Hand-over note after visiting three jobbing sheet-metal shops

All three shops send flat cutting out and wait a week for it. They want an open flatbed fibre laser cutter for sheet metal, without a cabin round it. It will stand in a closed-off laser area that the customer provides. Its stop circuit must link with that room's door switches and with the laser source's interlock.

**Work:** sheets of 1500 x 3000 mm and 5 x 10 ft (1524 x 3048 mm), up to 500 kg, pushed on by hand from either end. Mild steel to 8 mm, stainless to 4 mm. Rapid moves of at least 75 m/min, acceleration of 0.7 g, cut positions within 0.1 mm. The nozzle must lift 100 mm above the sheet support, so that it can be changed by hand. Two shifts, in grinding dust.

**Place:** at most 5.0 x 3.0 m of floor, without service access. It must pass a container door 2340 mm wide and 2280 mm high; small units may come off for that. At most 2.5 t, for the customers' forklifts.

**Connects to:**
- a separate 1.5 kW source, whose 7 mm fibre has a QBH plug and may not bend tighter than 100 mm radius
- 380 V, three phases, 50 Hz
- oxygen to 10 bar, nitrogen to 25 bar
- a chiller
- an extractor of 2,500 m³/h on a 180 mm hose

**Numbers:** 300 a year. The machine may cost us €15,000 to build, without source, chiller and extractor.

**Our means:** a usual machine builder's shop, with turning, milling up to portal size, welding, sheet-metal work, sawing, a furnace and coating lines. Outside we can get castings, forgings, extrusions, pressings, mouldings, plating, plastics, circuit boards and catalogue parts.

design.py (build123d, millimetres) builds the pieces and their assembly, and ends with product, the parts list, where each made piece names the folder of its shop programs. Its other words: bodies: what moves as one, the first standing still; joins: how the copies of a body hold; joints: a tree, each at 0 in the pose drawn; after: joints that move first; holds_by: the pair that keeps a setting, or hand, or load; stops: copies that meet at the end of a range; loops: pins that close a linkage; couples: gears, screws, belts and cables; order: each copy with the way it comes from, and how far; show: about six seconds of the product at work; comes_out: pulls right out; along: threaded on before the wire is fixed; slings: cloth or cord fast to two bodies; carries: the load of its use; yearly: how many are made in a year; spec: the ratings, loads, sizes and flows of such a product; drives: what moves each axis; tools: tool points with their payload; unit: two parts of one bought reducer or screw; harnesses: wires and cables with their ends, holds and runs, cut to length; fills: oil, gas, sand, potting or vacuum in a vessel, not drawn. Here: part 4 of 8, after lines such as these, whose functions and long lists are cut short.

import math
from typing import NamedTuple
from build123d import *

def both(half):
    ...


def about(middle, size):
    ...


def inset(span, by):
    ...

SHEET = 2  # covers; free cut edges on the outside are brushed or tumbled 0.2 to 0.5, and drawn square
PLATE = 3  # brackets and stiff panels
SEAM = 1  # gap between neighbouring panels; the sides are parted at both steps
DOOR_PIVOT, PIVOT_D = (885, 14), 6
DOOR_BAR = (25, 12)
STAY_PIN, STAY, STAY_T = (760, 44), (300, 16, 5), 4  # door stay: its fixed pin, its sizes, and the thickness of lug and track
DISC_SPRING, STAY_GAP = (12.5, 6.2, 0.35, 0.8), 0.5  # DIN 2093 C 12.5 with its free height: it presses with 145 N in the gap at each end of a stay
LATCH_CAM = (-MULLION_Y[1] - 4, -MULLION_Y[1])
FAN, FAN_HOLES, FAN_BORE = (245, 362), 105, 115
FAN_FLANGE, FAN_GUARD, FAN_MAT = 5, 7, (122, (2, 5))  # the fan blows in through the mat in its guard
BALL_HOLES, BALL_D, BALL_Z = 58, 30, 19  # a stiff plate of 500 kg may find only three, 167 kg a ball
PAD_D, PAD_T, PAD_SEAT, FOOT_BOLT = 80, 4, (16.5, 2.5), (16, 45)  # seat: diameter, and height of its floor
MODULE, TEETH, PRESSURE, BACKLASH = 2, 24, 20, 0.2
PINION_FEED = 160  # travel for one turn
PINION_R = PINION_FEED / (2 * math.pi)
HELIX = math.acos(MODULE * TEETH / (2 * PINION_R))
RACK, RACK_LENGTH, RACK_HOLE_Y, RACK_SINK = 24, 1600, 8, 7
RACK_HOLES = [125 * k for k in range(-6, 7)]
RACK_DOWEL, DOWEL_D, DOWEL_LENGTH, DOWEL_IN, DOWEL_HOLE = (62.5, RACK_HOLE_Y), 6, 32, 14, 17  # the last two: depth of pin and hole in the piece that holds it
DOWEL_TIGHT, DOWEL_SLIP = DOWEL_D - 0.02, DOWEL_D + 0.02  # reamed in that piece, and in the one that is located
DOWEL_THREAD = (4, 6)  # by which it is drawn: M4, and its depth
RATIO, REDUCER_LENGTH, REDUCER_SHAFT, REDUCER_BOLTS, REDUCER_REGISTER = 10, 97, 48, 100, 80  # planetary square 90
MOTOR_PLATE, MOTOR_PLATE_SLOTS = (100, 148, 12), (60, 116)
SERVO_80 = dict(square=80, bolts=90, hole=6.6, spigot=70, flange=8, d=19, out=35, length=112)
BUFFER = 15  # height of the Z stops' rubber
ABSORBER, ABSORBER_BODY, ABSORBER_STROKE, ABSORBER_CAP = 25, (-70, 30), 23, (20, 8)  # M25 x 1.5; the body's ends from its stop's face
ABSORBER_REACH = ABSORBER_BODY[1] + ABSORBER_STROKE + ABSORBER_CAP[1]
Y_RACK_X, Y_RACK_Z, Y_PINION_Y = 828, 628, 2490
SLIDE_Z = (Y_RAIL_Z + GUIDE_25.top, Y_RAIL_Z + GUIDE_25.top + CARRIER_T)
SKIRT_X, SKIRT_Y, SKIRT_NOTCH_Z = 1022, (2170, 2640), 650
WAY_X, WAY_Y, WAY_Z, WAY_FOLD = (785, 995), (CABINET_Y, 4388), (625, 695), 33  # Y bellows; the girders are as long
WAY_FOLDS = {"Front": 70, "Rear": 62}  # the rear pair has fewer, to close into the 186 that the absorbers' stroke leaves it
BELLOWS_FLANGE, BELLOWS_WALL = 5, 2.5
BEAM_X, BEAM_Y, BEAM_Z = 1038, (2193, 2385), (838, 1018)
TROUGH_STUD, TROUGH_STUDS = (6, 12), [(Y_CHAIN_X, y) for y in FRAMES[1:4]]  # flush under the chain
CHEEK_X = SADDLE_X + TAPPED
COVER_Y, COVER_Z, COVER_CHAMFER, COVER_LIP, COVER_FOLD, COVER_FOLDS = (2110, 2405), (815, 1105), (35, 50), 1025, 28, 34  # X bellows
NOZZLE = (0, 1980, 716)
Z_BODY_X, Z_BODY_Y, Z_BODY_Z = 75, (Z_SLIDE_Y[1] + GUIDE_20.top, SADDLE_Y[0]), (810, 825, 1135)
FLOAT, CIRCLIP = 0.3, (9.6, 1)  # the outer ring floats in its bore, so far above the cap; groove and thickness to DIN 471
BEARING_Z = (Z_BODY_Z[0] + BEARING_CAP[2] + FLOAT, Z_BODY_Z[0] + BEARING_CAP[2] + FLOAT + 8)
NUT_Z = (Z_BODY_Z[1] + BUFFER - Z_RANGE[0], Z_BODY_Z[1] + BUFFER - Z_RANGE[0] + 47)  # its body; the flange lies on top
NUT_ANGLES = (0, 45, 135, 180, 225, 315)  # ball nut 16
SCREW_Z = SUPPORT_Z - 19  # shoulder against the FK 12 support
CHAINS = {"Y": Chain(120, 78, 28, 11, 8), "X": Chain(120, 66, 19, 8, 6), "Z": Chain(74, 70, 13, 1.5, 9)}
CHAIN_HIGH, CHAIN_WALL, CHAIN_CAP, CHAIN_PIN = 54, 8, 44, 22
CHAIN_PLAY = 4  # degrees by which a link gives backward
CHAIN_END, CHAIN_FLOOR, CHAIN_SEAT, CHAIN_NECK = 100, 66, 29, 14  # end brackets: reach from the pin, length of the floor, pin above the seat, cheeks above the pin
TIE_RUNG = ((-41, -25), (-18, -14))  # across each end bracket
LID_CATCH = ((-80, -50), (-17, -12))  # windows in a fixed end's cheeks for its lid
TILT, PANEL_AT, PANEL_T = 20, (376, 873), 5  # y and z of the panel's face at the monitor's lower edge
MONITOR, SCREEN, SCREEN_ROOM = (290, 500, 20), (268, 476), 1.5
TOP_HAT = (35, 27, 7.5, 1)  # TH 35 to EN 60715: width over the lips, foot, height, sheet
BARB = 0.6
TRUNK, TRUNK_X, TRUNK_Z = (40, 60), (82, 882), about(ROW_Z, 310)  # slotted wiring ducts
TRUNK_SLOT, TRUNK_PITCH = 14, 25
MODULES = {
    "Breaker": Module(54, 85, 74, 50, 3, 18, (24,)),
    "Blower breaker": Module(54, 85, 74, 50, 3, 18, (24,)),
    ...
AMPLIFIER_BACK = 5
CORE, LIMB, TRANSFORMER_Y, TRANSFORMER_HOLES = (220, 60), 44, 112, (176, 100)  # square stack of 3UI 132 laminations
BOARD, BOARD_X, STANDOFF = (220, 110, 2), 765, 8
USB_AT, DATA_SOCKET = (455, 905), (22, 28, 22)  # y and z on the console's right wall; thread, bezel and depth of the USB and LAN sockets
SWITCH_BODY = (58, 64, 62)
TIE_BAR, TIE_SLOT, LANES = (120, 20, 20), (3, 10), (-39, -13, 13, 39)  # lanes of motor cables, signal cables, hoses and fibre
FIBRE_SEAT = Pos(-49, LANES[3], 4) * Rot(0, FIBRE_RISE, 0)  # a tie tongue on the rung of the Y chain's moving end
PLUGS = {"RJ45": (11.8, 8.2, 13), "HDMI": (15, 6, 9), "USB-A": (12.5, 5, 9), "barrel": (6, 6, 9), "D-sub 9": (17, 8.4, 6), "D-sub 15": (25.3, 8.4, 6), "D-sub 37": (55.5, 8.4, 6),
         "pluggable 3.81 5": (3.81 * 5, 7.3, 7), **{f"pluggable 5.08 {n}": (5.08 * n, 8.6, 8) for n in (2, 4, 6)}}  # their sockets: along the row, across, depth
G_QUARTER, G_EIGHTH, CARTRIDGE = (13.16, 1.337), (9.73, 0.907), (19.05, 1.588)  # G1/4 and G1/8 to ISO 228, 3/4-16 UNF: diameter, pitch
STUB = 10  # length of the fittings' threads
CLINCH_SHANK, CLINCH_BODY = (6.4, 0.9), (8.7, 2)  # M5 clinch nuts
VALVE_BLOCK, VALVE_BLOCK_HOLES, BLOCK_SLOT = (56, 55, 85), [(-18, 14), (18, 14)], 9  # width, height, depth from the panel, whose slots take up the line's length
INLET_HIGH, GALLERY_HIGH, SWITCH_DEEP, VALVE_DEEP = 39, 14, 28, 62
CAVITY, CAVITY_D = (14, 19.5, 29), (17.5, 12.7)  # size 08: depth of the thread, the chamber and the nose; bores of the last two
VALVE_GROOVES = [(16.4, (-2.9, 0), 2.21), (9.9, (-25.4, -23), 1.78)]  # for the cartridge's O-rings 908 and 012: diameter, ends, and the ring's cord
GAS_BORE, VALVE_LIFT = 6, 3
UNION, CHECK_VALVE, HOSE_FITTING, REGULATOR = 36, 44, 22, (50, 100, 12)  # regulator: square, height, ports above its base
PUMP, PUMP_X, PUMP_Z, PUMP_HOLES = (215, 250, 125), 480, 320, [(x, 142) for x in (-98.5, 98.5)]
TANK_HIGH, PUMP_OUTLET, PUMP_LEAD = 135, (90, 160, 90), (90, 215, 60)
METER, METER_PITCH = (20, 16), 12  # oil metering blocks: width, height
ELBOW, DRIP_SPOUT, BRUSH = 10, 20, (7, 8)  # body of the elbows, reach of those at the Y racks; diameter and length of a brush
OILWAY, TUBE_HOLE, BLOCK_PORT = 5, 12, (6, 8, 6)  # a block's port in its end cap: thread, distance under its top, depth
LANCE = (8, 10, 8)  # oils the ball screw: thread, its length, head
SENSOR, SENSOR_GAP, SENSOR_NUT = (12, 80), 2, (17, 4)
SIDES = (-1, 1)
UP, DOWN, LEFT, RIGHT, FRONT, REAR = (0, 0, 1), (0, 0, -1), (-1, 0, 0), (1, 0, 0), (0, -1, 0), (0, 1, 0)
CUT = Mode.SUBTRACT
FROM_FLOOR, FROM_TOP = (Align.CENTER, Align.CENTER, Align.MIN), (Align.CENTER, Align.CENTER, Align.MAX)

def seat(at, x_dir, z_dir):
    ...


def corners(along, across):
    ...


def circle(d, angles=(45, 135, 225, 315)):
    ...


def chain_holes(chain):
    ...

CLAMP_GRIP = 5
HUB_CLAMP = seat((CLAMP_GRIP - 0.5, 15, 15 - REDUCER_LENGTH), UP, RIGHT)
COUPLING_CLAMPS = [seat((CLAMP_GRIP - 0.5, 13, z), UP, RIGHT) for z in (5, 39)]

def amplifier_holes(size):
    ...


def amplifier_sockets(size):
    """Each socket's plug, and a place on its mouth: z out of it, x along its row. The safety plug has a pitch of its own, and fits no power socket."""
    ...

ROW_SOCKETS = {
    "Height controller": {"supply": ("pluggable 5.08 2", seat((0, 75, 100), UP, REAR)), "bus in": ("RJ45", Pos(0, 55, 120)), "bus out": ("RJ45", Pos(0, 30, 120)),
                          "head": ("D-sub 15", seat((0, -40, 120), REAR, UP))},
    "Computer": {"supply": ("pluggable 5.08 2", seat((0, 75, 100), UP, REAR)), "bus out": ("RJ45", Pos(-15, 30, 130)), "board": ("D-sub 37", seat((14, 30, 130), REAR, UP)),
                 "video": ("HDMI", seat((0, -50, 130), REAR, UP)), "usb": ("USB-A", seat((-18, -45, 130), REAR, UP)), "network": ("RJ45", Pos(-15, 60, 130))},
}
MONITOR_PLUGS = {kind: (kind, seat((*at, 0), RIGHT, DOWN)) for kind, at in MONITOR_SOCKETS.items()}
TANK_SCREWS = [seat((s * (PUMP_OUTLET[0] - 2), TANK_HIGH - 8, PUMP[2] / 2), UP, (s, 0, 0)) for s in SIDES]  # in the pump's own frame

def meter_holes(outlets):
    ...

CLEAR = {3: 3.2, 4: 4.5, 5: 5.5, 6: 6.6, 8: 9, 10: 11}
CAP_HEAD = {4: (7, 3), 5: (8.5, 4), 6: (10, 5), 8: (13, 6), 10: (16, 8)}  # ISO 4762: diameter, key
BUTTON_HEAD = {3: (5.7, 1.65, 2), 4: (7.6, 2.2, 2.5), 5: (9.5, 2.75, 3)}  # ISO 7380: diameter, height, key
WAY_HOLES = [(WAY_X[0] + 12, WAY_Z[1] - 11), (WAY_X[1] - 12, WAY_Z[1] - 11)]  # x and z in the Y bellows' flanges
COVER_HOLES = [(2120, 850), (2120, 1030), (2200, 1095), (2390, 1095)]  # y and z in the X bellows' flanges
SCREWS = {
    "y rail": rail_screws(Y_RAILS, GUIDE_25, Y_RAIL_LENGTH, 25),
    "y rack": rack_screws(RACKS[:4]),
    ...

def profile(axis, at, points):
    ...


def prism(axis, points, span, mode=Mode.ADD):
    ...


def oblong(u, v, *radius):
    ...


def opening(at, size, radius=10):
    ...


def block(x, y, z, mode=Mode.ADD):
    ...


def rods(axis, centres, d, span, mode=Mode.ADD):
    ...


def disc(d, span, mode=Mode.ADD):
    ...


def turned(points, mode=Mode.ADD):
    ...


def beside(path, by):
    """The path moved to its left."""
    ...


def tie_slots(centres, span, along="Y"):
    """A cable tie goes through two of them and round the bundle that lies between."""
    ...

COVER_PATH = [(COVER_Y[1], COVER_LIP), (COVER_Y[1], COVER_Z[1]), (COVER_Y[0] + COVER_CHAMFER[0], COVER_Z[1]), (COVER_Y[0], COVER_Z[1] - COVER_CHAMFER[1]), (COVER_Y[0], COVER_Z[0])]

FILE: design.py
def make_rack():
    pitch, line = PINION_FEED / TEETH, RACK - MODULE
    flank, lean = math.tan(math.radians(PRESSURE)) / math.cos(HELIX), RACK * math.tan(HELIX)
    root, tip = pitch / 4 - 1.25 * MODULE * flank, pitch / 4 + MODULE * flank
    count = round(RACK_LENGTH / 2 / pitch) + 2
    gaps = [pitch * k - lean / 2 for k in range(count, -count - 1, -1)]
    teeth = [p for x in gaps for p in ((x + tip, RACK), (x + root, line - 1.25 * MODULE), (x - root, line - 1.25 * MODULE), (x - tip, RACK))]
    with BuildPart() as rack:
        extrude(profile("Z", 0, [(teeth[-1][0], 0), (teeth[0][0], 0), *teeth]), amount=math.hypot(RACK, lean), dir=Vector(lean, 0, RACK).normalized())
        block(both(RACK_LENGTH / 2), (-1, RACK + 1), (-1, RACK + 1), Mode.INTERSECT)
        with Locations(*[(x, RACK_HOLE_Y, RACK) for x in RACK_HOLES]):
            CounterBoreHole(3.5, 5.5, RACK_SINK, RACK)
        rods("Z", [RACK_DOWEL], DOWEL_SLIP, (0, RACK), CUT)
    return rack.part


def make_pinion():  # keyed hub 22
    angle = math.atan(math.tan(math.radians(PRESSURE)) / math.cos(HELIX))
    base, twist = PINION_R * math.cos(angle), math.degrees(RACK * math.tan(HELIX) / PINION_R)
    end = MOTOR_PLATE[2] + SLIDE_Z[1] - Y_RACK_Z

    def flank(radius, tooth, side):
        roll = math.acos(min(base / radius, 1))
        half = math.pi / (2 * TEETH) - BACKLASH / (2 * PINION_R) + math.tan(angle) - angle - math.tan(roll) + roll
        at = math.radians(360 * tooth / TEETH - twist / 2) + side * half
        return (radius * math.cos(at), radius * math.sin(at))

    root, tip = PINION_R - 1.25 * MODULE, PINION_R + MODULE
    with BuildPart() as pinion:
        with BuildSketch(Plane.XY.offset(end - RACK), mode=Mode.PRIVATE) as section:
            with BuildLine():
                for k in range(TEETH):
                    for side in SIDES:
                        Line(flank(root, k, side), flank(base, k, side))
                        ThreePointArc(flank(base, k, side), flank(PINION_R, k, side), flank(tip, k, side))
                    Line(flank(tip, k, -1), flank(tip, k, 1))
                    Line(flank(root, k, 1), flank(root, k + 1, -1))
            make_face()
        add(Solid.extrude_linear_with_rotation(section.sketch.face(), (0, 0, end - RACK), (0, 0, RACK), twist))
        disc(40, (end - RACK - 15, end - RACK))
        disc(22, (0, REDUCER_SHAFT), CUT)
        block(both(3), (0, 13.8), (0, REDUCER_SHAFT), CUT)
        disc(CLEAR[8], (0, end), CUT)
        disc(15, (REDUCER_SHAFT + 4, end), CUT)
    return pinion.part

def make_reducer_case():
    with BuildPart() as case:
        block(both(45), both(45), (-8, 0))
        block(both(45), both(45), (-REDUCER_LENGTH, 21 - REDUCER_LENGTH))
        chamfer(case.edges().filter_by(Axis.Z), 4.5)
        disc(86.8, (-REDUCER_LENGTH, 0))
        disc(80, (0, 10))
        rods("Z", circle(REDUCER_BOLTS), CLEAR[6], (-8, 0), CUT)
        rods("Z", circle(SERVO_80["bolts"]), 6, (-REDUCER_LENGTH, 12 - REDUCER_LENGTH), CUT)  # servo 80 input
        disc(SERVO_80["spigot"], (-REDUCER_LENGTH, 7 - REDUCER_LENGTH), CUT)
        disc(46, (-REDUCER_LENGTH, 23 - REDUCER_LENGTH), CUT)
        disc(30.1, (-REDUCER_LENGTH, 43 - REDUCER_LENGTH), CUT)
        with Locations(HUB_CLAMP):
            Cylinder(5, 45, align=FROM_FLOOR, mode=CUT)  # for the key
        disc(22.1, (-REDUCER_LENGTH, 10), CUT)
    return case.part


def make_reducer_shaft():
    with BuildPart() as shaft:
        disc(22, (-25, REDUCER_SHAFT))
        chamfer(shaft.edges().group_by(Axis.Z)[-1], 0.8)
        block(both(3), (5, 13.5), (21, REDUCER_SHAFT - 2))  # key
        disc(8, (REDUCER_SHAFT - 16, REDUCER_SHAFT), CUT)
    return shaft.part


def slit_hub(seats, d, long):
    """A slit from the bore outward, and the seat and thread of the screw across it."""
    with Locations(*seats):
        Cylinder(CAP_HEAD[d][0] / 2 + 0.5, 30, align=FROM_FLOOR, mode=CUT)
        Cylinder(CLEAR[d] / 2, CLAMP_GRIP, align=FROM_TOP, mode=CUT)
        Cylinder(d / 2, 30, align=FROM_TOP, mode=CUT)
        with Locations((0, 0, -CLAMP_GRIP)):
            Box(long, 20, 1, align=FROM_FLOOR, mode=CUT)


def make_reducer_input():  # clamp hub and sun shaft
    with BuildPart() as hub:
        disc(44, (8 - REDUCER_LENGTH, 22 - REDUCER_LENGTH))
        disc(30, (22 - REDUCER_LENGTH, 42.5 - REDUCER_LENGTH))
        disc(16, (42.5 - REDUCER_LENGTH, -25.5))
        disc(SERVO_80["d"], (-REDUCER_LENGTH, 40 - REDUCER_LENGTH), CUT)
        slit_hub([HUB_CLAMP], 5, 28)
    return hub.part


def make_servo_case(square, bolts, hole, spigot, flange, d, out, length):
    encoder = square - 4
    with BuildPart() as case:
        Box(square, square, length - 0.3 * encoder, align=FROM_TOP)
        chamfer(case.edges().filter_by(Axis.Z), 0.06 * square)
        block(both(encoder / 2), both(encoder / 2), (-length, 0.3 * encoder - length))
        rods("Z", circle(bolts), 2 * hole, (-length, -flange), CUT)  # room for the screws
        for x, y in circle(bolts):
            block((x, 2 * x), (y, 2 * y), (-length, -flange), CUT)
        rods("Z", circle(bolts), hole, (-flange, 0), CUT)
        disc(spigot, (0, 3))
        with Locations((0, square / 2, -0.45 * length), (0, square / 2, 0.45 * encoder - length)):
            Box(0.3 * square, 0.3 * square, 0.2 * encoder)  # power and encoder sockets
        disc(d + 0.1, (-0.8 * length, 3), CUT)
    return case.part


def make_servo_shaft(d, out, length, **_):
    with BuildPart() as shaft:
        disc(d, (-0.75 * length, out))
        chamfer(shaft.edges().group_by(Axis.Z)[-1], 0.6)
    return shaft.part


def make_ball_screw():  # screw end 12 above the shoulder; below, a k5 journal for the 6000 bearing and a circlip groove
    (low, top), (groove, thick) = (z - SCREW_Z for z in BEARING_Z), CIRCLIP
    with BuildPart() as screw:
        turned([(0, low - 3), (4.5, low - 3), (5, low - 2.5), (5, low - thick - 0.1), (groove / 2, low - thick - 0.1), (groove / 2, low), (5.004, low), (5.004, top), (7.2, top), (8, top + 0.8),
                (8, 0), (6, 0), (6, 36), (5, 36), (5, 50.5), (4.5, 51), (0, 51)])
    return screw.part


def make_ball_nut():
    with BuildPart() as nut:
        disc(48, (0, 10))
        block(both(24), both(20), (0, 10), Mode.INTERSECT)
        disc(28, (NUT_Z[0] - NUT_Z[1], 0))
        rods("Z", circle(38, NUT_ANGLES), CLEAR[5], (0, 10), CUT)
        disc(16.1, (NUT_Z[0] - NUT_Z[1], 10), CUT)
    return nut.part


def make_support_housing():  # FK 12
    with BuildPart() as housing:
        disc(54, (0, 10))
        block(both(22), both(22), (0, 10), Mode.INTERSECT)
        disc(36, (-17, 0))
        rods("Z", circle(44), CLEAR[4], (0, 10), CUT)
        disc(19.9, (-17, 10), CUT)
    return housing.part


def make_ring(bore, outside, high):
    with BuildPart() as ring:
        disc(outside, (0, high))
        disc(bore, (0, high), CUT)
    return ring.part


def make_coupling():
    waves = [p for k in range(4) for p in ((16, 14 + 4 * k), (19.5, 16 + 4 * k))]
    with BuildPart() as coupling:
        turned([(5, 0), (20, 0), (20, 14), *waves, (16, 30), (20, 30), (20, 44), (7, 44), (7, 30), (15, 30), (15, 14), (5, 14)])
        slit_hub(COUPLING_CLAMPS, 4, 14)
    return coupling.part


def make_buffer(d, stud, length):
    with BuildPart() as buffer:
        disc(d, (0, BUFFER))
        fillet(buffer.edges().group_by(Axis.Z)[-1], 2)
        disc(stud, (-length, 0))
    return buffer.part


def make_absorber_body():  # with its lock nut
    with BuildPart() as body:
        disc(ABSORBER, ABSORBER_BODY)
        chamfer(body.edges().filter_by(GeomType.CIRCLE), 1)
        extrude(hexagon(30, 0), amount=8)
        disc(8.1, (0, ABSORBER_BODY[1]), CUT)
    return body.part


def make_absorber_rod():
    with BuildPart() as rod:
        disc(8, (0, ABSORBER_REACH))
        disc(ABSORBER_CAP[0], (ABSORBER_REACH - ABSORBER_CAP[1], ABSORBER_REACH))
        fillet(rod.edges().group_by(Axis.Z)[-1], 2)
    return rod.part


# ---- Bought cutting head
WINDOW_Z, FOCUS_Z, COLLIMATOR_Z, UPPER_WINDOW_Z, SOCKET_Z = 74, 150, 250, 315, 350
GAS_PORT_Z, HEAD_WATER, PREAMP = 58, [(-22, 150), (-22, 300)], ((-66, -40), (-30, 10), (130, 186))
PLUG_WATER, HOSE_LUG = (50, 100), (72, 170)  # the gas hose is tied to a lug: its reach and height
OPTIC_D, APERTURE = 30, 26
FOCUS_RANGE, FOCUS_LEAD = 10, 2  # each way; for one turn
LENS_CARRIER, CARRIER_ARM = (40, (-8, 16)), (16, 62)  # diameter and ends, from the lens; width and reach
FOCUS_SCREW, FOCUS_SCREW_D, FOCUS_SCREW_Z = (0, -53), 6, (128, 226)
FOCUS_MOTOR, FOCUS_MOTOR_Z = 28, (190, 230)
LENS_CELL, CELL_PLAY = (38, (-5, 8)), 2
# Two screws and a sprung plunger centre the collimator's cell: origin on its rim, z outward
CENTRING = [Rot(0, 0, angle) * seat((LENS_CELL[0] / 2, 0, COLLIMATOR_Z + 1.5), UP, RIGHT) for angle in (225, 315, 90)]
CENTRING_SCREW, CENTRING_PLUNGER = (4, 35), (6, 16)


def make_head_body():
    with BuildPart() as body:
        turned([(0, 27), (16, 27), (16, 34), (28, 36), (28, 48), (0, 48)])  # height sensor
        prism("Z", oblong(both(38), both(38), 6), (48, 120))
        prism("Z", oblong(both(40), both(40), 4), (120, 340))
        prism("Z", oblong(both(44), (-70, -36), 4), (124, 260))  # focus drive
        block(both(64), (30, 40), (190, 340))  # mounting flange
        disc(44, (340, 385))  # QBH socket
        prism("Y", oblong((36, HOSE_LUG[0]), about(HOSE_LUG[1], 16), 2), both(3))
        prism("Y", opening((HOSE_LUG[0] - 6, HOSE_LUG[1]), TIE_SLOT, 1), both(3), CUT)
        rods("Y", [(p[0], p[2] - NOZZLE[2]) for p, _ in SCREWS["head"].seats], CLEAR[6], (30, 40), CUT)
        turned([(0, 27), (5, 27), (12, 68), (13, 68), (13, SOCKET_Z - 10), (5, SOCKET_Z - 10), (5, SOCKET_Z), (10, SOCKET_Z), (10, 385), (0, 385)], CUT)  # beam path
        disc(OPTIC_D, (UPPER_WINDOW_Z, UPPER_WINDOW_Z + 4), CUT)
        stroke = [FOCUS_Z + z for z in inset(LENS_CARRIER[1], -FOCUS_RANGE)]
        disc(LENS_CARRIER[0] + 0.04, stroke, CUT)
        block(both(CARRIER_ARM[0] / 2 + 0.05), (-CARRIER_ARM[1] - 2, 0), stroke, CUT)
        rods("Z", [FOCUS_SCREW], FOCUS_SCREW_D + 0.06, inset(FOCUS_SCREW_Z, -0.1), CUT)
        block(*[about(at, FOCUS_MOTOR) for at in FOCUS_SCREW], FOCUS_MOTOR_Z, CUT)
        disc(LENS_CELL[0] + 2 * CELL_PLAY, [COLLIMATOR_Z + z for z in LENS_CELL[1]], CUT)
        with Locations(*CENTRING[:2]):
            Cylinder(CENTRING_SCREW[0] / 2, 50, align=FROM_FLOOR, mode=CUT)
        with Locations(CENTRING[2]):
            Cylinder(CENTRING_PLUNGER[0] / 2, CENTRING_PLUNGER[1], align=FROM_FLOOR, mode=CUT)
        block(both(22), (-38, 22), (WINDOW_Z - 4, WINDOW_Z + 8), CUT)  # drawer slot
        rods("X", [(0, GAS_PORT_Z)], GAS_BORE, (0, 38), CUT)  # cutting gas inlet
        rods("X", HEAD_WATER, 4, (32, 40), CUT)  # water jacket
        rods("Z", [(32, HEAD_WATER[0][0])], 5, inset([z for _, z in HEAD_WATER], -3), CUT)
    return body.part


def make_nozzle_amplifier():
    with BuildPart() as box:
        prism("X", oblong(*PREAMP[1:], 3), PREAMP[0])
    return box.part


def make_window_drawer():
    with BuildPart() as drawer:
        block(both(22), (-38, 22), (-4, 8))
        prism("Y", oblong(both(31), (-8, 12), 3), (-42, -38))
        rods("Y", [(x, 2) for x in both(25)], 9, (-50, -42))  # thumb screws
        disc(OPTIC_D, (-4, 4), CUT)  # seal and window
        disc(OPTIC_D + 4, (4, 8), CUT)  # retaining ring
    return drawer.part


def make_protective_window():
    with BuildPart() as window:
        disc(30, (0, 4))
    return window.part


def make_lens():
    with BuildPart() as lens:
        with BuildSketch(Plane.XZ):
            with BuildLine():
                Polyline((0, 4.8), (0, 0), (15, 0), (15, 3), (13, 3))
                RadiusArc((13, 3), (0, 4.8), -48)
            make_face()
        revolve(axis=Axis.Z)
    return lens.part


def make_lens_carrier():  # slides in the head's bore; its arm is the focus screw's nut
    with BuildPart() as carrier:
        disc(*LENS_CARRIER)
        block(both(CARRIER_ARM[0] / 2), (-CARRIER_ARM[1], 0), inset(LENS_CARRIER[1], 4))
        disc(APERTURE, LENS_CARRIER[1], CUT)
        disc(OPTIC_D, (0, 3), CUT)
        rods("Z", [FOCUS_SCREW], FOCUS_SCREW_D + 0.1, LENS_CARRIER[1], CUT)
    return carrier.part


def make_focus_motor():
    with BuildPart() as case:
        block(both(FOCUS_MOTOR / 2), both(FOCUS_MOTOR / 2), FOCUS_MOTOR_Z)
        chamfer(case.edges().filter_by(Axis.Z), 2.5)
        disc(FOCUS_SCREW_D + 0.06, inset(FOCUS_SCREW_Z, -0.1), CUT)
    return case.part


def make_focus_screw():  # the motor's own shaft
    with BuildPart() as screw:
        disc(FOCUS_SCREW_D, FOCUS_SCREW_Z)
        chamfer(screw.edges().filter_by(GeomType.CIRCLE), 0.5)
    return screw.part


def make_lens_cell():
    with BuildPart() as cell:
        disc(*LENS_CELL)
        disc(APERTURE, LENS_CELL[1], CUT)
        disc(OPTIC_D, (0, 3), CUT)
    return cell.part


def make_centring_pin(d, long):
    with BuildPart() as pin:
        turned([(0, 0), (0.5, 0), (d / 2, 1.5), (d / 2, long), (0, long)])
        extrude(hexagon(d / 2, long - 3), amount=3, mode=CUT)
    return pin.part


def make_ceramic_ring():
    with BuildPart() as ring:
        turned([(5.5, 15), (12, 15), (12, 22), (14, 22), (14, 27), (5.5, 27)])
    return ring.part


def make_ring_nut():
    with BuildPart() as nut:
        turned([(12.1, 19), (22, 19), (26, 23), (26, 33), (16, 33), (16, 22), (12.1, 22)])
    return nut.part


def make_nozzle():  # M11, bore 1.5
    with BuildPart() as nozzle:
        turned([(0.75, 0), (2.5, 0), (14, 11), (14, 15), (5.5, 15), (5.5, 20), (4, 20), (0.75, 2)])
    return nozzle.part


def make_fibre_plug():  # QBH
    with BuildPart() as plug:
        turned([(0, 0), (10, 0), (10, 35), (15, 35), (15, 110), (6, 150), (0, 150)])
        rods("X", [(0, z) for z in PLUG_WATER], 4, (6, 15), CUT)  # water jacket
        rods("Z", [(9, 0)], 5, inset(PLUG_WATER, -3), CUT)
    return plug.part


# ---- Bought bellows and drag chains
def bellows(path, deep, folds, length, shoes=()):
    """Pleats along z, to fit between two flanges; the inside lies to the left of the path. Every other fold's stiffener has the shoes."""
    step = (length - 2 * BELLOWS_FLANGE) / (2 * folds)
    bands = [beside(path, dent) + beside(path, dent + BELLOWS_WALL)[::-1] for dent in (0, deep - BELLOWS_WALL)]
    with BuildPart() as cover:
        add(Solid.make_loft([Wire.make_polygon([(u, v, BELLOWS_FLANGE + k * step) for u, v in bands[k % 2]]) for k in range(2 * folds + 1)], ruled=True))
        for shoe in shoes:
            add([Solid.extrude(Face(Wire.make_polygon([(u, v, BELLOWS_FLANGE + k * step - 0.5) for u, v in shoe])), UP) for k in range(3, 2 * folds - 1, 4)])
    return cover.part


def make_bellows_flange(path, deep, holes):
    with BuildPart() as flange:
        prism("Z", path + beside(path, deep)[::-1], (0, BELLOWS_FLANGE))
        rods("Z", holes, 4, (0, BELLOWS_FLANGE), CUT)
    return flange.part


WAY_MIDDLE = sum(WAY_X) / 2
WAY_SECTION = [(x - WAY_MIDDLE, z - WAY_Z[0]) for x, z in ((WAY_X[1], WAY_Z[0]), (WAY_X[1], WAY_Z[1]), (WAY_X[0], WAY_Z[1]), (WAY_X[0], WAY_Z[0]))]
WAY_FLANGE = [(x, max(z, SEAM)) for x, z in WAY_SECTION]
WAY_FLANGE_HOLES = [(x - WAY_MIDDLE, z - WAY_Z[0]) for x, z in WAY_HOLES]
WAY_SPANS = {"Front": (WAY_Y[0], SKIRT_Y[0]), "Rear": (SKIRT_Y[1], WAY_Y[1])}
COVER_MIDDLE = (sum(COVER_Y) / 2, sum(COVER_Z) / 2)
COVER_SHOES = [  # they ride on the beam's two upper edges
    [(BEAM_Y[0] - 13, BEAM_Z[1] - 15), (BEAM_Y[0] - 0.5, BEAM_Z[1] - 15), (BEAM_Y[0] - 0.5, BEAM_Z[1]), (BEAM_Y[0] + 8, BEAM_Z[1]), *[(BEAM_Y[0] + y, COVER_Z[1] - COVER_FOLD + 2) for y in (8, -13)]],
    oblong((BEAM_Y[1] - 15, COVER_Y[1] - COVER_FOLD + 2), (BEAM_Z[1], COVER_LIP + 20))]
COVER_SECTION, COVER_FLANGE_HOLES, *SHOE_SECTIONS = ([(y - COVER_MIDDLE[0], z - COVER_MIDDLE[1]) for y, z in points] for points in (COVER_PATH, COVER_HOLES, *COVER_SHOES))
COVER_SPANS = [(-BEAM_X, -CHEEK_X), (CHEEK_X, BEAM_X)]


def on_way(side, y):
    return seat((side * WAY_MIDDLE, y, WAY_Z[0]), LEFT, REAR)


def on_beam(x):
    return seat((x, *COVER_MIDDLE), REAR, RIGHT)


def make_y_bellows(end):
    return bellows(WAY_SECTION, WAY_FOLD, WAY_FOLDS[end], WAY_SPANS[end][1] - WAY_SPANS[end][0])


def make_x_bellows():
    return bellows(COVER_SECTION, COVER_FOLD, COVER_FOLDS, BEAM_X - CHEEK_X, SHOE_SECTIONS)


def make_chain_link(chain):  # closed link: a fork on its first pin, a tongue on the next
    half, r, cheek = chain.wide / 2, CHAIN_HIGH / 2, CHAIN_WALL / 2
    with BuildPart() as link:
        with BuildSketch(Plane.XZ):
            SlotCenterPoint((chain.pitch / 2, 0), (chain.pitch, 0), CHAIN_HIGH)
        extrude(amount=half, both=True)
        for x, span in ((0, both(half - cheek)), *[(chain.pitch, (s * (half - cheek - 0.2), s * half)) for s in SIDES]):
            rods("Y", [(x, 0)], CHAIN_HIGH + 0.6, span, CUT)
            block(about(x, CHAIN_HIGH * math.sin(math.radians(180 / chain.bent + 2 * CHAIN_PLAY))), span, (0, r), CUT)  # sets the bend radius
        block((-r, chain.pitch + r), both(half - CHAIN_WALL), both(r - CHAIN_WALL), CUT)
        rods("Y", [(0, 0)], CHAIN_PIN, both(half), CUT)
        rods("Y", [(chain.pitch, 0)], CHAIN_PIN + 0.3, both(half), CUT)
    return link.part


def make_chain_end(chain, fork):  # the pin is its origin; the fixed end goes inside a link, the moving end is a fork with studs
    cheek, floor = CHAIN_WALL / 2, (-CHAIN_END, CHAIN_FLOOR - CHAIN_END)
    half = chain.wide / 2 - (0 if fork else cheek + 0.2)
    with BuildPart() as end:
        prism("Y", [(0, CHAIN_NECK), (floor[0], CHAIN_NECK), (floor[0], -CHAIN_SEAT), (floor[1], -CHAIN_SEAT), (floor[1], -CHAIN_NECK), (0, -CHAIN_NECK)], both(half))
        rods("Y", [(0, 0)], CHAIN_HIGH, both(half))
        block(both(CHAIN_END), both(half - cheek), (PLATE - CHAIN_SEAT, CHAIN_SEAT), CUT)
        block(both(floor[1]), both(half - cheek), both(CHAIN_SEAT), CUT)
        block(TIE_RUNG[0], both(half), TIE_RUNG[1])
        tie_slots([(sum(TIE_RUNG[0]) / 2, y) for k in range(int(half // 13)) for y in both(13 * k + 6.5)], TIE_RUNG[1], "X")
        if fork and chain == CHAINS["Y"]:
            block((TIE_RUNG[0][0], TIE_RUNG[0][0] + 6), about(LANES[3], 8), (TIE_RUNG[1][1], -5))
            with Locations(FIBRE_SEAT * Pos(4, 0, 0)):
                Box(28, 8, 4, align=FROM_TOP)
        if fork:
            for s in SIDES:
                rods("Y", [(0, 0)], CHAIN_PIN, (s * (half - CHAIN_WALL), s * half))
        else:
            rods("Y", [(0, 0)], CHAIN_PIN + 0.3, both(half), CUT)
            block(LID_CATCH[0], both(half), LID_CATCH[1], CUT)
        rods("Z", chain_holes(chain), CLEAR[4], (-CHAIN_SEAT, 0), CUT)
    return end.part


def make_chain_lid(chain, long):  # snaps over a fixed end, and closes the way from the last link to the hood
    cheek, high, (_, (low, hook)) = CHAIN_WALL / 2, CHAIN_HIGH / 2, LID_CATCH
    half = chain.wide / 2 - cheek - 0.2
    with BuildPart() as lid:
        block((-long, -high - SHEET), both(chain.wide / 2), (SEAM - CHAIN_SEAT, high))
        block((-long, 0), both(half), (-CHAIN_SEAT, CHAIN_NECK), CUT)
        block((-long, 0), both(half - cheek), (0, high - SHEET), CUT)
        block((-long, 0), both(half - cheek - 0.2), (high - SHEET, high))
        for s in SIDES:
            prism("X", [(s * half, low), (s * half, hook), (s * (half - BARB), hook)], inset(LID_CATCH[0], 0.2))
    return lid.part


def make_chain_pins(chain):  # the two capped pins that come in each link
    half = chain.wide / 2
    with BuildPart() as pins:
        for s in SIDES:
            rods("Y", [(0, 0)], CHAIN_PIN, (s * (half - CHAIN_WALL), s * half))
            rods("Y", [(0, 0)], CHAIN_CAP, (s * half, s * (half + 1.5)))
    return pins.part


# ---- Bought switchgear: y up, z out from the mounting plate
def plug_sockets(sockets):
    for kind, place in sockets:
        with Locations(place):
            Box(*PLUGS[kind], align=FROM_TOP, mode=CUT)
            Box(PLUGS[kind][0] - 4, 2, PLUGS[kind][2], align=FROM_TOP)  # carries the contacts


def entries(module):
    """x and depth of the wire entries in the top or the bottom, level by level."""
    return [((k - (module.poles - 1) / 2) * module.pitch, level) for level in module.levels for k in range(module.poles)]


def make_top_hat(length):
    lips, foot, high, t = TOP_HAT
    half = [(foot / 2, 0), (foot / 2, high - t), (lips / 2, high - t), (lips / 2, high), (foot / 2 - t, high), (foot / 2 - t, t)]
    with BuildPart() as rail:
        prism("X", half + [(-y, z) for y, z in half[::-1]], both(length / 2))
        with BuildSketch(), GridLocations(50, 0, 2 * int(length // 100) + 1, 1):
            SlotOverall(18, CLEAR[4])
        extrude(amount=t, mode=CUT)
    return rail.part


def make_module(kind):
    module = MODULES[kind]
    wide, high, deep, shoulder, poles, pitch, levels = module
    lips, _, rail, t = TOP_HAT
    with BuildPart() as unit:
        block(both(wide / 2), both(high / 2), (2, shoulder))
        block(both(wide / 2), both(high / 4), (2, deep))
        block(both(wide), both(lips / 2 - BARB), (0, rail), CUT)
        block(both(wide), both(lips / 2), (rail - t, rail), CUT)
        if poles:
            for s in SIDES:
                rods("Y", entries(module), min(0.7 * pitch, 7), (s * high / 2, s * (high / 2 - 8)), CUT)
            rods("Z", [(x, s * (high / 2 - 6 - 9 * levels.index(level))) for x, level in entries(module) for s in SIDES], min(0.7 * pitch, 7), (shoulder - 4, shoulder), CUT)
        if "reaker" in kind:
            prism("X", oblong((2, 10), (deep - 3, deep + 9), 2), both(wide / 2 - 4))  # toggle
        if kind == "Contactor":
            block(both(8), both(6), (deep - 3, deep), CUT)  # window on the armature
        if "supply" in kind or kind == "Computer":
            with Locations((0, 0, deep / 2)), GridLocations(wide, 8, 2, int(high // 8) - 2):
                Box(3, 4, deep / 2, mode=CUT)  # cooling ribs
        if "terminals" in kind:
            with Locations((0, 0, deep)), GridLocations(pitch, 0, poles + 1, 1):
                Box(0.6, high, 2, mode=CUT)
        plug_sockets(ROW_SOCKETS.get(kind, {}).values())
    return unit.part


def make_trunk(length, branches=()):
    half, deep = TRUNK[0] / 2, TRUNK[1]
    with BuildPart() as duct:
        block(both(length / 2), both(half), (0, deep))
        block(both(length / 2), both(half - SHEET), (SHEET, deep), CUT)
        with Locations((0, 0, deep - 4.5)), GridLocations(0, 2 * half, 1, 2):
            Box(length, 2 * BARB + 0.2, 3, mode=CUT)  # the lid snaps in here
        with Locations((0, 0, 8)):
            with GridLocations(TRUNK_PITCH, 0, int(length // TRUNK_PITCH), 1):
                Box(TRUNK_SLOT, 2 * half, deep, align=FROM_FLOOR, mode=CUT)
        for x in branches:  # fingers broken out
            block(about(x, 2 * half), both(half), (8, deep), CUT)
        with GridLocations(50, 0, 2 * int(length / 100 - 0.2) + 1, 1):
            Cylinder(CLEAR[4] / 2, SHEET, align=FROM_FLOOR, mode=CUT)
    return duct.part


def make_trunk_lid(length):
    half, deep = TRUNK[0] / 2, TRUNK[1]
    side = [(half + 0.1, deep), (half + 0.1, deep - 3), (half - BARB, deep - 3), (half + 0.1, deep - 5.5), (half + 1.3, deep - 5.5), (half + 1.3, deep + 1.5, 1)]
    with BuildPart() as lid:
        prism("X", side + [(-y, *rest) for y, *rest in side[::-1]], both(length / 2))
    return lid.part


def make_amplifier(size):
    wide, high, deep = size
    with BuildPart() as drive:
        block(both(wide / 2), both(high / 2), (0, AMPLIFIER_BACK))
        block(both(wide / 2), both(high / 2 - 12), (0, deep))
        with Locations(*[(wide / 2, 0, z) for z in range(20, deep - 40, 10)]):
            Box(20, high, 6, mode=CUT)  # heat sink
        rods("Z", amplifier_holes(size), CLEAR[4], (0, AMPLIFIER_BACK), CUT)
        block(both(14), (0, 12), (deep - 1, deep), CUT)  # display
        plug_sockets(amplifier_sockets(size).values())
    return drive.part


TAPPINGS, TAPPING_Z = [12 * k for k in range(-3, 4)], CORE[0] + 14  # primary, earth, secondary


def make_transformer():
    side, stack = CORE
    with BuildPart() as transformer:
        block(both(side / 2), both(stack / 2), (0, side))
        for x in both(LIMB):
            block(about(x, LIMB), both(stack), (LIMB, side - LIMB), CUT)
        for x in (-2 * LIMB, 0, 2 * LIMB):
            prism("Z", oblong(about(x, 2 * LIMB - 4), both(stack / 2 + 22), 20), (LIMB + 2, side - LIMB - 2))  # windings
        block(both(side / 2), both(stack / 2 + 32), (0, PLATE))
        for span in ((0, LIMB - 4), (side - LIMB + 4, side)):
            block(both(side / 2), both(stack / 2 + PLATE), span)  # yoke clamps
        block(both(46), (0, stack / 2), (side, TAPPING_Z + 14))
        rods("Y", [(x, TAPPING_Z) for x in TAPPINGS], 6, (stack / 2 - 8, stack / 2), CUT)
        rods("Z", [(x, stack / 4) for x in TAPPINGS], 6, about(TAPPING_Z + 14, 8), CUT)
        rods("Z", corners(*TRANSFORMER_HOLES), CLEAR[6], (0, PLATE), CUT)
    return transformer.part


# On the cabinet's right wall: z outward from the skin
SWITCH_POLES, SWITCH_ROWS = [11 * k for k in range(-2, 3)], both(20)


def make_isolator_front():  # with the shroud for a padlock
    with BuildPart() as front:
        prism("Z", oblong(both(32), both(32), 5), (0, 5))
        turned([(25, 5), (29, 5), (29, 16), (25, 16)])
        rods("X", [(0, 10.5)], 7, both(30), CUT)
        disc(22, (-16, 0))
        rods("Z", [(0, 20)], 4, (-SHEET, 0))
        disc(8.1, (-16, 5), CUT)
    return front.part


def make_isolator_knob():
    with BuildPart() as knob:
        turned([(0, -15), (4, -15), (4, 5.05), (24.8, 5.05), (24.8, 16), (0, 16)])
        prism("Z", oblong(both(6), both(24), 4), (16, 34))
        rods("Y", [(0, 10.5)], 7, both(30), CUT)
    return knob.part


def make_isolator_body():
    wide, high, deep = SWITCH_BODY
    with BuildPart() as body:
        disc(32, (-18, -SHEET))
        prism("Z", oblong(both(wide / 2), both(high / 2), 3), (-deep, -18))
        disc(22, (-17, 0), CUT)
        rods("Z", [(x, y) for x in SWITCH_POLES for y in SWITCH_ROWS], 6, (-deep, 8 - deep), CUT)
    return body.part


def make_gland():  # M25 x 1.5 to EN 62444
    with BuildPart() as gland:
        extrude(hexagon(30, 0), amount=6)
        turned([(0, -10), (12.5, -10), (12.5, 6), (14.5, 6), (14.5, 28, 6), (0, 28)])
        disc(12.6, (-10, 28), CUT)
        disc(18, (-10, 12), CUT)
    return gland.part


def make_panel_socket(thread, plug):
    with BuildPart() as shell:
        extrude(hexagon(thread + 4, 0), amount=4)
        disc(thread, (-12, 0))
        disc(plug, (4, 18))
        disc(plug - 3, (8, 18), CUT)
    return shell.part


def make_data_socket(ports):
    thread, bezel, deep = DATA_SOCKET
    with BuildPart() as shell:
        turned([(0, -deep), (thread / 2, -deep), (thread / 2, 0), (bezel / 2, 0), (bezel / 2, 6, 1), (0, 6)])
        plug_sockets(ports)
    return shell.part


def make_receiver():
    with BuildPart() as receiver:
        Box(14, 6.5, 7, align=FROM_FLOOR)
        Box(*PLUGS["USB-A"], align=FROM_TOP)
        Box(PLUGS["USB-A"][0] - 4, 2, PLUGS["USB-A"][2], align=FROM_TOP, mode=CUT)
    return receiver.part


def make_standoff():
    with BuildPart() as standoff:
        extrude(hexagon(5.5, 0), amount=STANDOFF)
        disc(3, (-6, 0))
        disc(3, (STANDOFF - 6, STANDOFF), CUT)
    return standoff.part


def make_earth_stud():
    with BuildPart() as stud:
        turned([(0, 0), (7, 0), (7, 4), (3, 4), (3, 15.5), (2.5, 16), (0, 16)])
    return stud.part


def make_grommet(size, sheet):
    with BuildPart() as grommet:
        for span in ((-1.5, 0), (sheet, sheet + 1.5)):
            prism("Z", opening((0, 0), (size[0] + 6, size[1] + 6), 13), span)
        prism("Z", opening((0, 0), size), (0, sheet))
        prism("Z", opening((0, 0), (size[0] - 3, size[1] - 3), 8.5), (-1.5, sheet + 1.5), CUT)
    return grommet.part


def make_sensor():  # barrel M12 x 1 to EN 60947-5-2
    d, long = SENSOR
    with BuildPart() as sensor:
        turned([(0, 0), (d / 2 - 1, 0), (d / 2, 1), (d / 2, long - 4), (4, long - 4), (3, long), (0, long)])
    return sensor.part


def make_disc_spring():
    d, bore, t, high = DISC_SPRING
    with BuildPart() as spring:
        turned([(bore / 2, high / 2), (bore / 2, high / 2 - t), (d / 2, -high / 2), (d / 2, t - high / 2)])
    return spring.part


def make_shoulder_screw():
    with BuildPart() as screw:
        turned([(0, 3), (5, 3), (5, 0), (PIVOT_D / 2, 0), (PIVOT_D / 2, -STAY_T - STAY_GAP), (2.5, -STAY_T - STAY_GAP), (2.5, -STAY_T - STAY_GAP - STAY[2]), (0, -STAY_T - STAY_GAP - STAY[2])])
        socket(3, 3, 2)
    return screw.part


# ---- Bought valves, fittings and lubrication: z out of the port that takes them
def make_fitting(length, tapped=False):
    """A hexagon body with a G1/4 stub; at its other end a hose, or a G1/4 port."""
    with BuildPart() as fitting:
        extrude(hexagon(19, 0), amount=length)
        disc(G_QUARTER[0], (-STUB, 0))
        disc(GAS_BORE, (-STUB, length), CUT)
        if tapped:
            disc(G_QUARTER[0], (length - STUB - 2, length), CUT)
    return fitting.part


def make_union():  # its two G1/4 ends turn on their cone until the nut between them is tight
    with BuildPart() as union:
        disc(G_QUARTER[0], (-STUB, UNION + STUB))
        for across, at, long in ((19, 0, 7), (24, 10, UNION - 20), (19, UNION - 7, 7)):
            extrude(hexagon(across, at), amount=long)
        disc(GAS_BORE, (-STUB, UNION + STUB), CUT)
    return union.part


def make_port_plug():
    with BuildPart() as plug:
        turned([(0, -STUB), (G_QUARTER[0] / 2, -STUB), (G_QUARTER[0] / 2, 0), (9, 0), (9, 4), (0, 4)])
        socket(6, 4, 5)
    return plug.part


VALVE_SEAT, PLUNGER, COIL = -19, (9, 55), (36, 10, 54)  # coil: diameter, from, to


def make_valve_body():  # cartridge for the two-way cavity 08, with its coil; the supply comes in at the side and presses the poppet on its seat
    with BuildPart() as body:
        turned([(0, 1 - CAVITY[2]), (6.3, 1 - CAVITY[2]), (6.3, -STUB), (CARTRIDGE[0] / 2, -STUB), (CARTRIDGE[0] / 2, 0), (0, 0)])
        for d, span, _ in VALVE_GROOVES:
            turned(oblong((d / 2, CARTRIDGE[0]), span), CUT)
        extrude(hexagon(24, 0), amount=COIL[1])
        disc(COIL[0], COIL[1:])
        extrude(hexagon(19, COIL[2]), amount=7)
        disc(GAS_BORE, (-CAVITY[2], VALVE_SEAT), CUT)
        disc(PLUNGER[0] + 0.1, (VALVE_SEAT, VALVE_SEAT + PLUNGER[1] + VALVE_LIFT), CUT)
        rods("Y", [(0, INLET_HIGH - VALVE_BLOCK[1])], 5, both(7), CUT)
    return body.part


def make_valve_seals():  # the two O-rings that come on the cartridge; the cavity squeezes each by a fifth
    with BuildPart() as rings:
        for d, span, cord in VALVE_GROOVES:
            with Locations((0, 0, span[1] - cord / 2 - 0.1)):
                Torus((d + cord) / 2, cord / 2)
    return rings.part


def make_valve_plunger():
    with BuildPart() as plunger:
        disc(PLUNGER[0], (VALVE_SEAT, VALVE_SEAT + PLUNGER[1]))
    return plunger.part


GAS_SWITCH_HIGH = 56


def make_pressure_switch():
    with BuildPart() as switch:
        extrude(hexagon(22, 0), amount=14)
        turned([(0, -STUB), (G_EIGHTH[0] / 2, -STUB), (G_EIGHTH[0] / 2, 14), (10.5, 14), (10.5, GAS_SWITCH_HIGH, 4), (0, GAS_SWITCH_HIGH)])
        disc(3, (-STUB, 4), CUT)
    return switch.part


def make_regulator():  # x up, the gas flows along z
    square, high, port = REGULATOR
    with BuildPart() as regulator:
        block((-port, 22), both(square / 2), (0, square))
        prism("X", oblong(both(square / 2), (0, square), 6), (22, high - port))
        disc(GAS_BORE, (0, square), CUT)
        for span in ((0, STUB + 2), (square - STUB - 2, square)):
            disc(G_QUARTER[0], span, CUT)
    return regulator.part


WATER_STUB = 22


def make_water_port(length, switch=False):  # G1/4 through the panel, push-in 6 inside
    with BuildPart() as port:
        extrude(hexagon(19, 0), amount=length)
        disc(G_QUARTER[0], (-WATER_STUB, 0))
        if switch:
            block(both(8), (0, 22), about(length / 2, 40))  # reed contact
        disc(4, (-WATER_STUB, length), CUT)
    return port.part


def tank_outline(wall):
    return oblong(both(PUMP_OUTLET[0] - 2 - wall), inset((4, PUMP[2] - 2), wall), 12 - wall)


def make_pump_head():  # y up, z out from its plate
    wide, high, deep = PUMP
    with BuildPart() as head:
        prism("Y", oblong(both(PUMP_OUTLET[0]), (0, deep), 8), (TANK_HIGH, high - 15))
        block(both(wide / 2), (TANK_HIGH, TANK_HIGH + 40), (0, SCREWS["pump"].grip))
        rods("Y", [(-50, 80)], 44, (high - 15, high))  # filler cap
        rods("Z", [(50, 185)], 40, (deep, deep + 8))  # gauge
        block((-70, 10), (170, 210), (deep - 1, deep), CUT)  # timer
        rods("Y", [(30, 60)], 30, (10, TANK_HIGH))  # gear pump and strainer
        prism("Y", tank_outline(PLATE), (TANK_HIGH - 16, TANK_HIGH))
        with Locations(*TANK_SCREWS):
            Cylinder(2, 13, align=FROM_TOP, mode=CUT)
        rods("Z", PUMP_HOLES, CLEAR[6], (0, 10), CUT)
    return head.part


def make_oil_tank():
    with BuildPart() as tank:
        prism("Y", tank_outline(0), (0, TANK_HIGH))
        prism("Y", tank_outline(PLATE), (PLATE, TANK_HIGH), CUT)
        with Locations(*TANK_SCREWS):
            Cylinder(CLEAR[4] / 2, 2 * PLATE, align=FROM_TOP, mode=CUT)
    return tank.part


def meter_ports(count):
    return [(k - (count - 1) / 2) * METER_PITCH for k in range(count)]


def make_meter(outlets):
    wide, high = METER
    with BuildPart() as meter:
        block(both(meter_holes(outlets)[1][0] + 6), both(wide / 2), (0, high))
        rods("Y", [(x, high / 2) for x in meter_ports(outlets)], 9, (0, wide / 2 + 6))  # metering units
        with Locations(*[(x, y, high) for x, y in meter_holes(outlets)]):
            CounterBoreHole(CLEAR[4] / 2, 4.25, high - SCREWS["y meter"].grip, high)
    return meter.part


BRUSH_GAP = 0.1  # the bristles are drawn as far as the crests, and reach on into the gaps


def make_rack_brush():
    with BuildPart() as nozzle:
        block(both(ELBOW / 2), both(ELBOW / 2), (0, (METER[1] + ELBOW) / 2))
        disc(5, (-6, 0))
        rods("X", [(0, METER[1] / 2)], 4, (0, DRIP_SPOUT - BRUSH[1]))
        rods("X", [(0, METER[1] / 2)], BRUSH[0], (DRIP_SPOUT - BRUSH[1], DRIP_SPOUT - BRUSH_GAP))
        rods("X", [(0, METER[1] / 2)], 1.5, (-ELBOW, DRIP_SPOUT), CUT)
    return nozzle.part

def make_screw_brush():  # crosses the Z body's channel and wipes the oil into the screw's groove, down which it runs into the nut
    (thread, long, head), tip = LANCE, 8 + BRUSH_GAP - Z_BODY_X
    with BuildPart() as lance:
        extrude(hexagon(12, 0), amount=head)
        disc(thread, (-long, 0))
        disc(5, (tip, 0))
        disc(BRUSH[0] - 1, (tip, tip + BRUSH[1]))
        disc(1.5, (tip, head), CUT)
    return lance.part


def make_oil_elbow():
    with BuildPart() as elbow:
        Box(ELBOW, ELBOW, ELBOW, align=FROM_FLOOR)
        disc(BLOCK_PORT[0], (1 - BLOCK_PORT[2], 0))
        disc(2.5, (-BLOCK_PORT[2], ELBOW - 3), CUT)
        rods("X", [(0, ELBOW / 2)], 2, (0, ELBOW), CUT)
    return elbow.part


# ---- Other bought parts
def make_ball_housing():
    with BuildPart() as housing:
        prism("Z", [(BALL_HOLES / 2 + 14, 0, 7), (0, 27, 23), (-BALL_HOLES / 2 - 14, 0, 7), (0, -27, 23)], (0, SHEET))
        turned([(0, SHEET), (22.5, SHEET), (22.5, BALL_Z + 4, 7), (0, BALL_Z + 4)])
        with Locations((0, 0, BALL_Z)):
            Sphere(BALL_D / 2 + 0.05, mode=CUT)
        rods("Z", [(x, 0) for x in both(BALL_HOLES / 2)], CLEAR[4], (0, SHEET), CUT)
    return housing.part


def make_ball():
    with BuildPart() as ball:
        Sphere(BALL_D / 2)
    return ball.part


def make_fan_frame():
    with BuildPart() as frame:
        for span in ((0, FAN_FLANGE), (38 - FAN_FLANGE, 38)):
            prism("Z", oblong(both(60), both(60), 6), span)
        disc(FAN_BORE + 4, (0, 38))
        disc(FAN_BORE, (0, 38), CUT)
        disc(64, (33, 38))
        with Locations((0, 0, 33)), PolarLocations(44, 3):
            Box(29, 6, 5, align=FROM_FLOOR)
        disc(8, (8, 33))
        rods("Z", corners(FAN_HOLES, FAN_HOLES), 4.3, (0, 38), CUT)
    return frame.part


def make_fan_rotor():
    with BuildPart() as rotor:
        disc(64, (4, 32))
        with Locations((0, 0, 18)), PolarLocations(41, 5):
            Box(26, 36, 1.5, rotation=(35, 0, 0))
        disc(8.1, (7.9, 32), CUT)
    return rotor.part


def make_fan_guard():
    with BuildPart() as guard:
        with BuildSketch():
            RectangleRounded(132, 132, 5)
            for radius in range(57, 16, -8):
                Circle(radius, mode=CUT)
                Circle(radius - 5.5)
            for angle in both(45):
                Rectangle(120, 4, rotation=angle)
            with Locations(*corners(FAN_HOLES, FAN_HOLES)):
                Circle(CLEAR[4] / 2, mode=CUT)
        extrude(amount=FAN_GUARD)
        disc(*FAN_MAT, CUT)
    return guard.part


def make_fan_mat():
    with BuildPart() as mat:
        disc(*FAN_MAT)
    return mat.part


def make_latch_body():  # origin on the spindle
    with BuildPart() as body:
        prism("Z", oblong(both(16), (-82, 18), 10), (0, 4))
        block(both(12), (-76, 12), (-18, 0))
        block(both(12.6), (-60, -4), (-SHEET - 3, -SHEET))  # spring catches behind the sheet
        disc(10.1, (-18, 4), CUT)
    return body.part


def make_latch_handle():
    with BuildPart() as handle:
        prism("Z", oblong(both(10), (-76, 11), 8), (4.1, 10))
        disc(10, (LATCH_CAM[1], 4.1))
        block(both(3.5), both(3.5), (LATCH_CAM[0] + 0.5, LATCH_CAM[1]))
        disc(4, (LATCH_CAM[0], LATCH_CAM[0] + 10), CUT)
    return handle.part


def make_latch_cam():  # on the spindle's square
    with BuildPart() as cam:
        prism("Z", oblong((-55, 10), both(10), 6), LATCH_CAM)
        block(both(3.5), both(3.5), LATCH_CAM, CUT)
    return cam.part


def make_pivot_screw():  # M8 through the door bar; the door turns on its dog point
    head = -DOOR_BAR[1]
    with BuildPart() as screw:
        turned([(0, head - 8), (6.5, head - 8), (6.5, head), (4, head), (4, 0), (PIVOT_D / 2, 0), (PIVOT_D / 2, 9), (PIVOT_D / 2 - 1, 10), (0, 10)])
        socket(6, head - 4, 4)
    return screw.part


def make_monitor():
    with BuildPart() as case:
        prism("Z", oblong(both(MONITOR[0] / 2), (0, MONITOR[1]), 10), (0, MONITOR[2]))
        block(both(SCREEN[0] / 2 + SCREEN_ROOM), about(MONITOR[1] / 2, SCREEN[1] + 2 * SCREEN_ROOM), (MONITOR[2] - 2, MONITOR[2]), CUT)
        rods("Z", [(x, MONITOR[1] / 2 + y) for x, y in corners(100, 100)], 4, (0, 8), CUT)
        plug_sockets(MONITOR_PLUGS.values())
    return case.part


def make_screen():
    with BuildPart() as glass:
        block(both(SCREEN[0] / 2), about(MONITOR[1] / 2, SCREEN[1]), (MONITOR[2] - 2, MONITOR[2]))
    return glass.part


def make_keyboard():
    with BuildPart() as keyboard:
        prism("Z", oblong(both(145), both(65), 6), (0, 9))
        with Locations((0, 0, 9)), GridLocations(19, 19, 14, 6):
            Box(16, 16, 2, align=FROM_FLOOR)
    return keyboard.part


def make_button_barrel():  # 22 device
    with BuildPart() as barrel:
        turned([(0, -20), (11, -20), (11, 0), (14.75, 0), (14.75, 9), (13, 11), (11.3, 11), (11.3, 2), (5.05, 2), (5.05, -16), (0, -16)])
    return barrel.part


def make_button_cap(mushroom=0):
    head = [(11.25, 16), (mushroom / 2, 16), (mushroom / 2, 26, 5), (0, 26)] if mushroom else [(11.25, 11), (0, 11)]
    with BuildPart() as cap:
        turned([(0, -12), (5, -12), (5, 6), (11.25, 6), *head])
    return cap.part


def make_contact_block():  # with the fixing ring
    with BuildPart() as contacts:
        disc(29, (-22, -PANEL_T))
        block(both(15), both(15), (-52, -22))
        disc(22, (-24, 0), CUT)
    return contacts.part


def hexagon(across, at):
    with BuildSketch(Plane.XY.offset(at)) as flats:
        RegularPolygon(across / 2, 6, major_radius=False)
    return flats.sketch


def socket(key, top, deep):
    extrude(hexagon(key, top), amount=-deep, mode=CUT)


def make_screw(head, d, length):
    shank = [(0, -length), (d / 2 - 0.5, -length), (d / 2, 0.5 - length), (d / 2, 0)]
    with BuildPart() as screw:
        if head != "Button":
            across, key = CAP_HEAD[d]
            foot = [(across / 2 + 2, 0), (across / 2 + 2, 1.5), (across / 2, 2.2)] if head == "Flange" else [(across / 2, 0)]
            turned([*shank, *foot, (across / 2, 0.9 * d), (0.45 * across, d), (0, d)])
            socket(key, d, 0.55 * d)
        else:
            across, high, key = BUTTON_HEAD[d]
            turned([*shank, (across / 2, 0), (across / 2, high, 0.85 * high), (0, high)])
            socket(key, high, 0.6 * high)
    return screw.part


def make_levelling_bolt():
    with BuildPart() as bolt:
        disc(FOOT_BOLT[0], (-FOOT_BOLT[1], 0))
        chamfer(bolt.edges().group_by(Axis.Z)[0], 0.6)
        extrude(hexagon(24, 0), amount=10)
    return bolt.part


def make_nut(d, across, high):
    with BuildPart() as nut:
        extrude(hexagon(across, 0), amount=high)
        disc(d, (0, high), CUT)
    return nut.part


def make_insert_nut():  # M4, with a nylon ring
    with BuildPart() as nut:
        extrude(hexagon(7, 0), amount=3.2)
        turned([(0, 3.2), (3.3, 3.2), (2.8, 5), (0, 5)])
        disc(4, (0, 5), CUT)
    return nut.part


def make_flange_nut():  # M6, serrated
    with BuildPart() as nut:
        extrude(hexagon(10, 0), amount=6)
        turned([(0, 0), (7.1, 0), (7.1, 1.1), (4.8, 2), (0, 2)])
        disc(6, (0, 6), CUT)
    return nut.part


def make_clinch_nut():  # M5
    with BuildPart() as nut:
        disc(CLINCH_SHANK[0], (-CLINCH_SHANK[1], 0))
        disc(CLINCH_BODY[0], (0, CLINCH_BODY[1]))
        disc(5, (-CLINCH_SHANK[1], CLINCH_BODY[1]), CUT)
    return nut.part


def make_clinch_stud():
    with BuildPart() as stud:
        disc(TROUGH_STUD[0], (0, TROUGH_STUD[1]))
        chamfer(stud.edges().group_by(Axis.Z)[-1], 0.6)
    return stud.part


def make_dowel():  # z = 0 in the joint
    with BuildPart() as pin:
        disc(DOWEL_D + 0.012, (-DOWEL_IN, DOWEL_LENGTH - DOWEL_IN))  # m6
        chamfer(pin.edges().filter_by(GeomType.CIRCLE), 0.6)
        disc(DOWEL_THREAD[0], about(DOWEL_LENGTH - DOWEL_IN, 2 * DOWEL_THREAD[1]), CUT)
    return pin.part
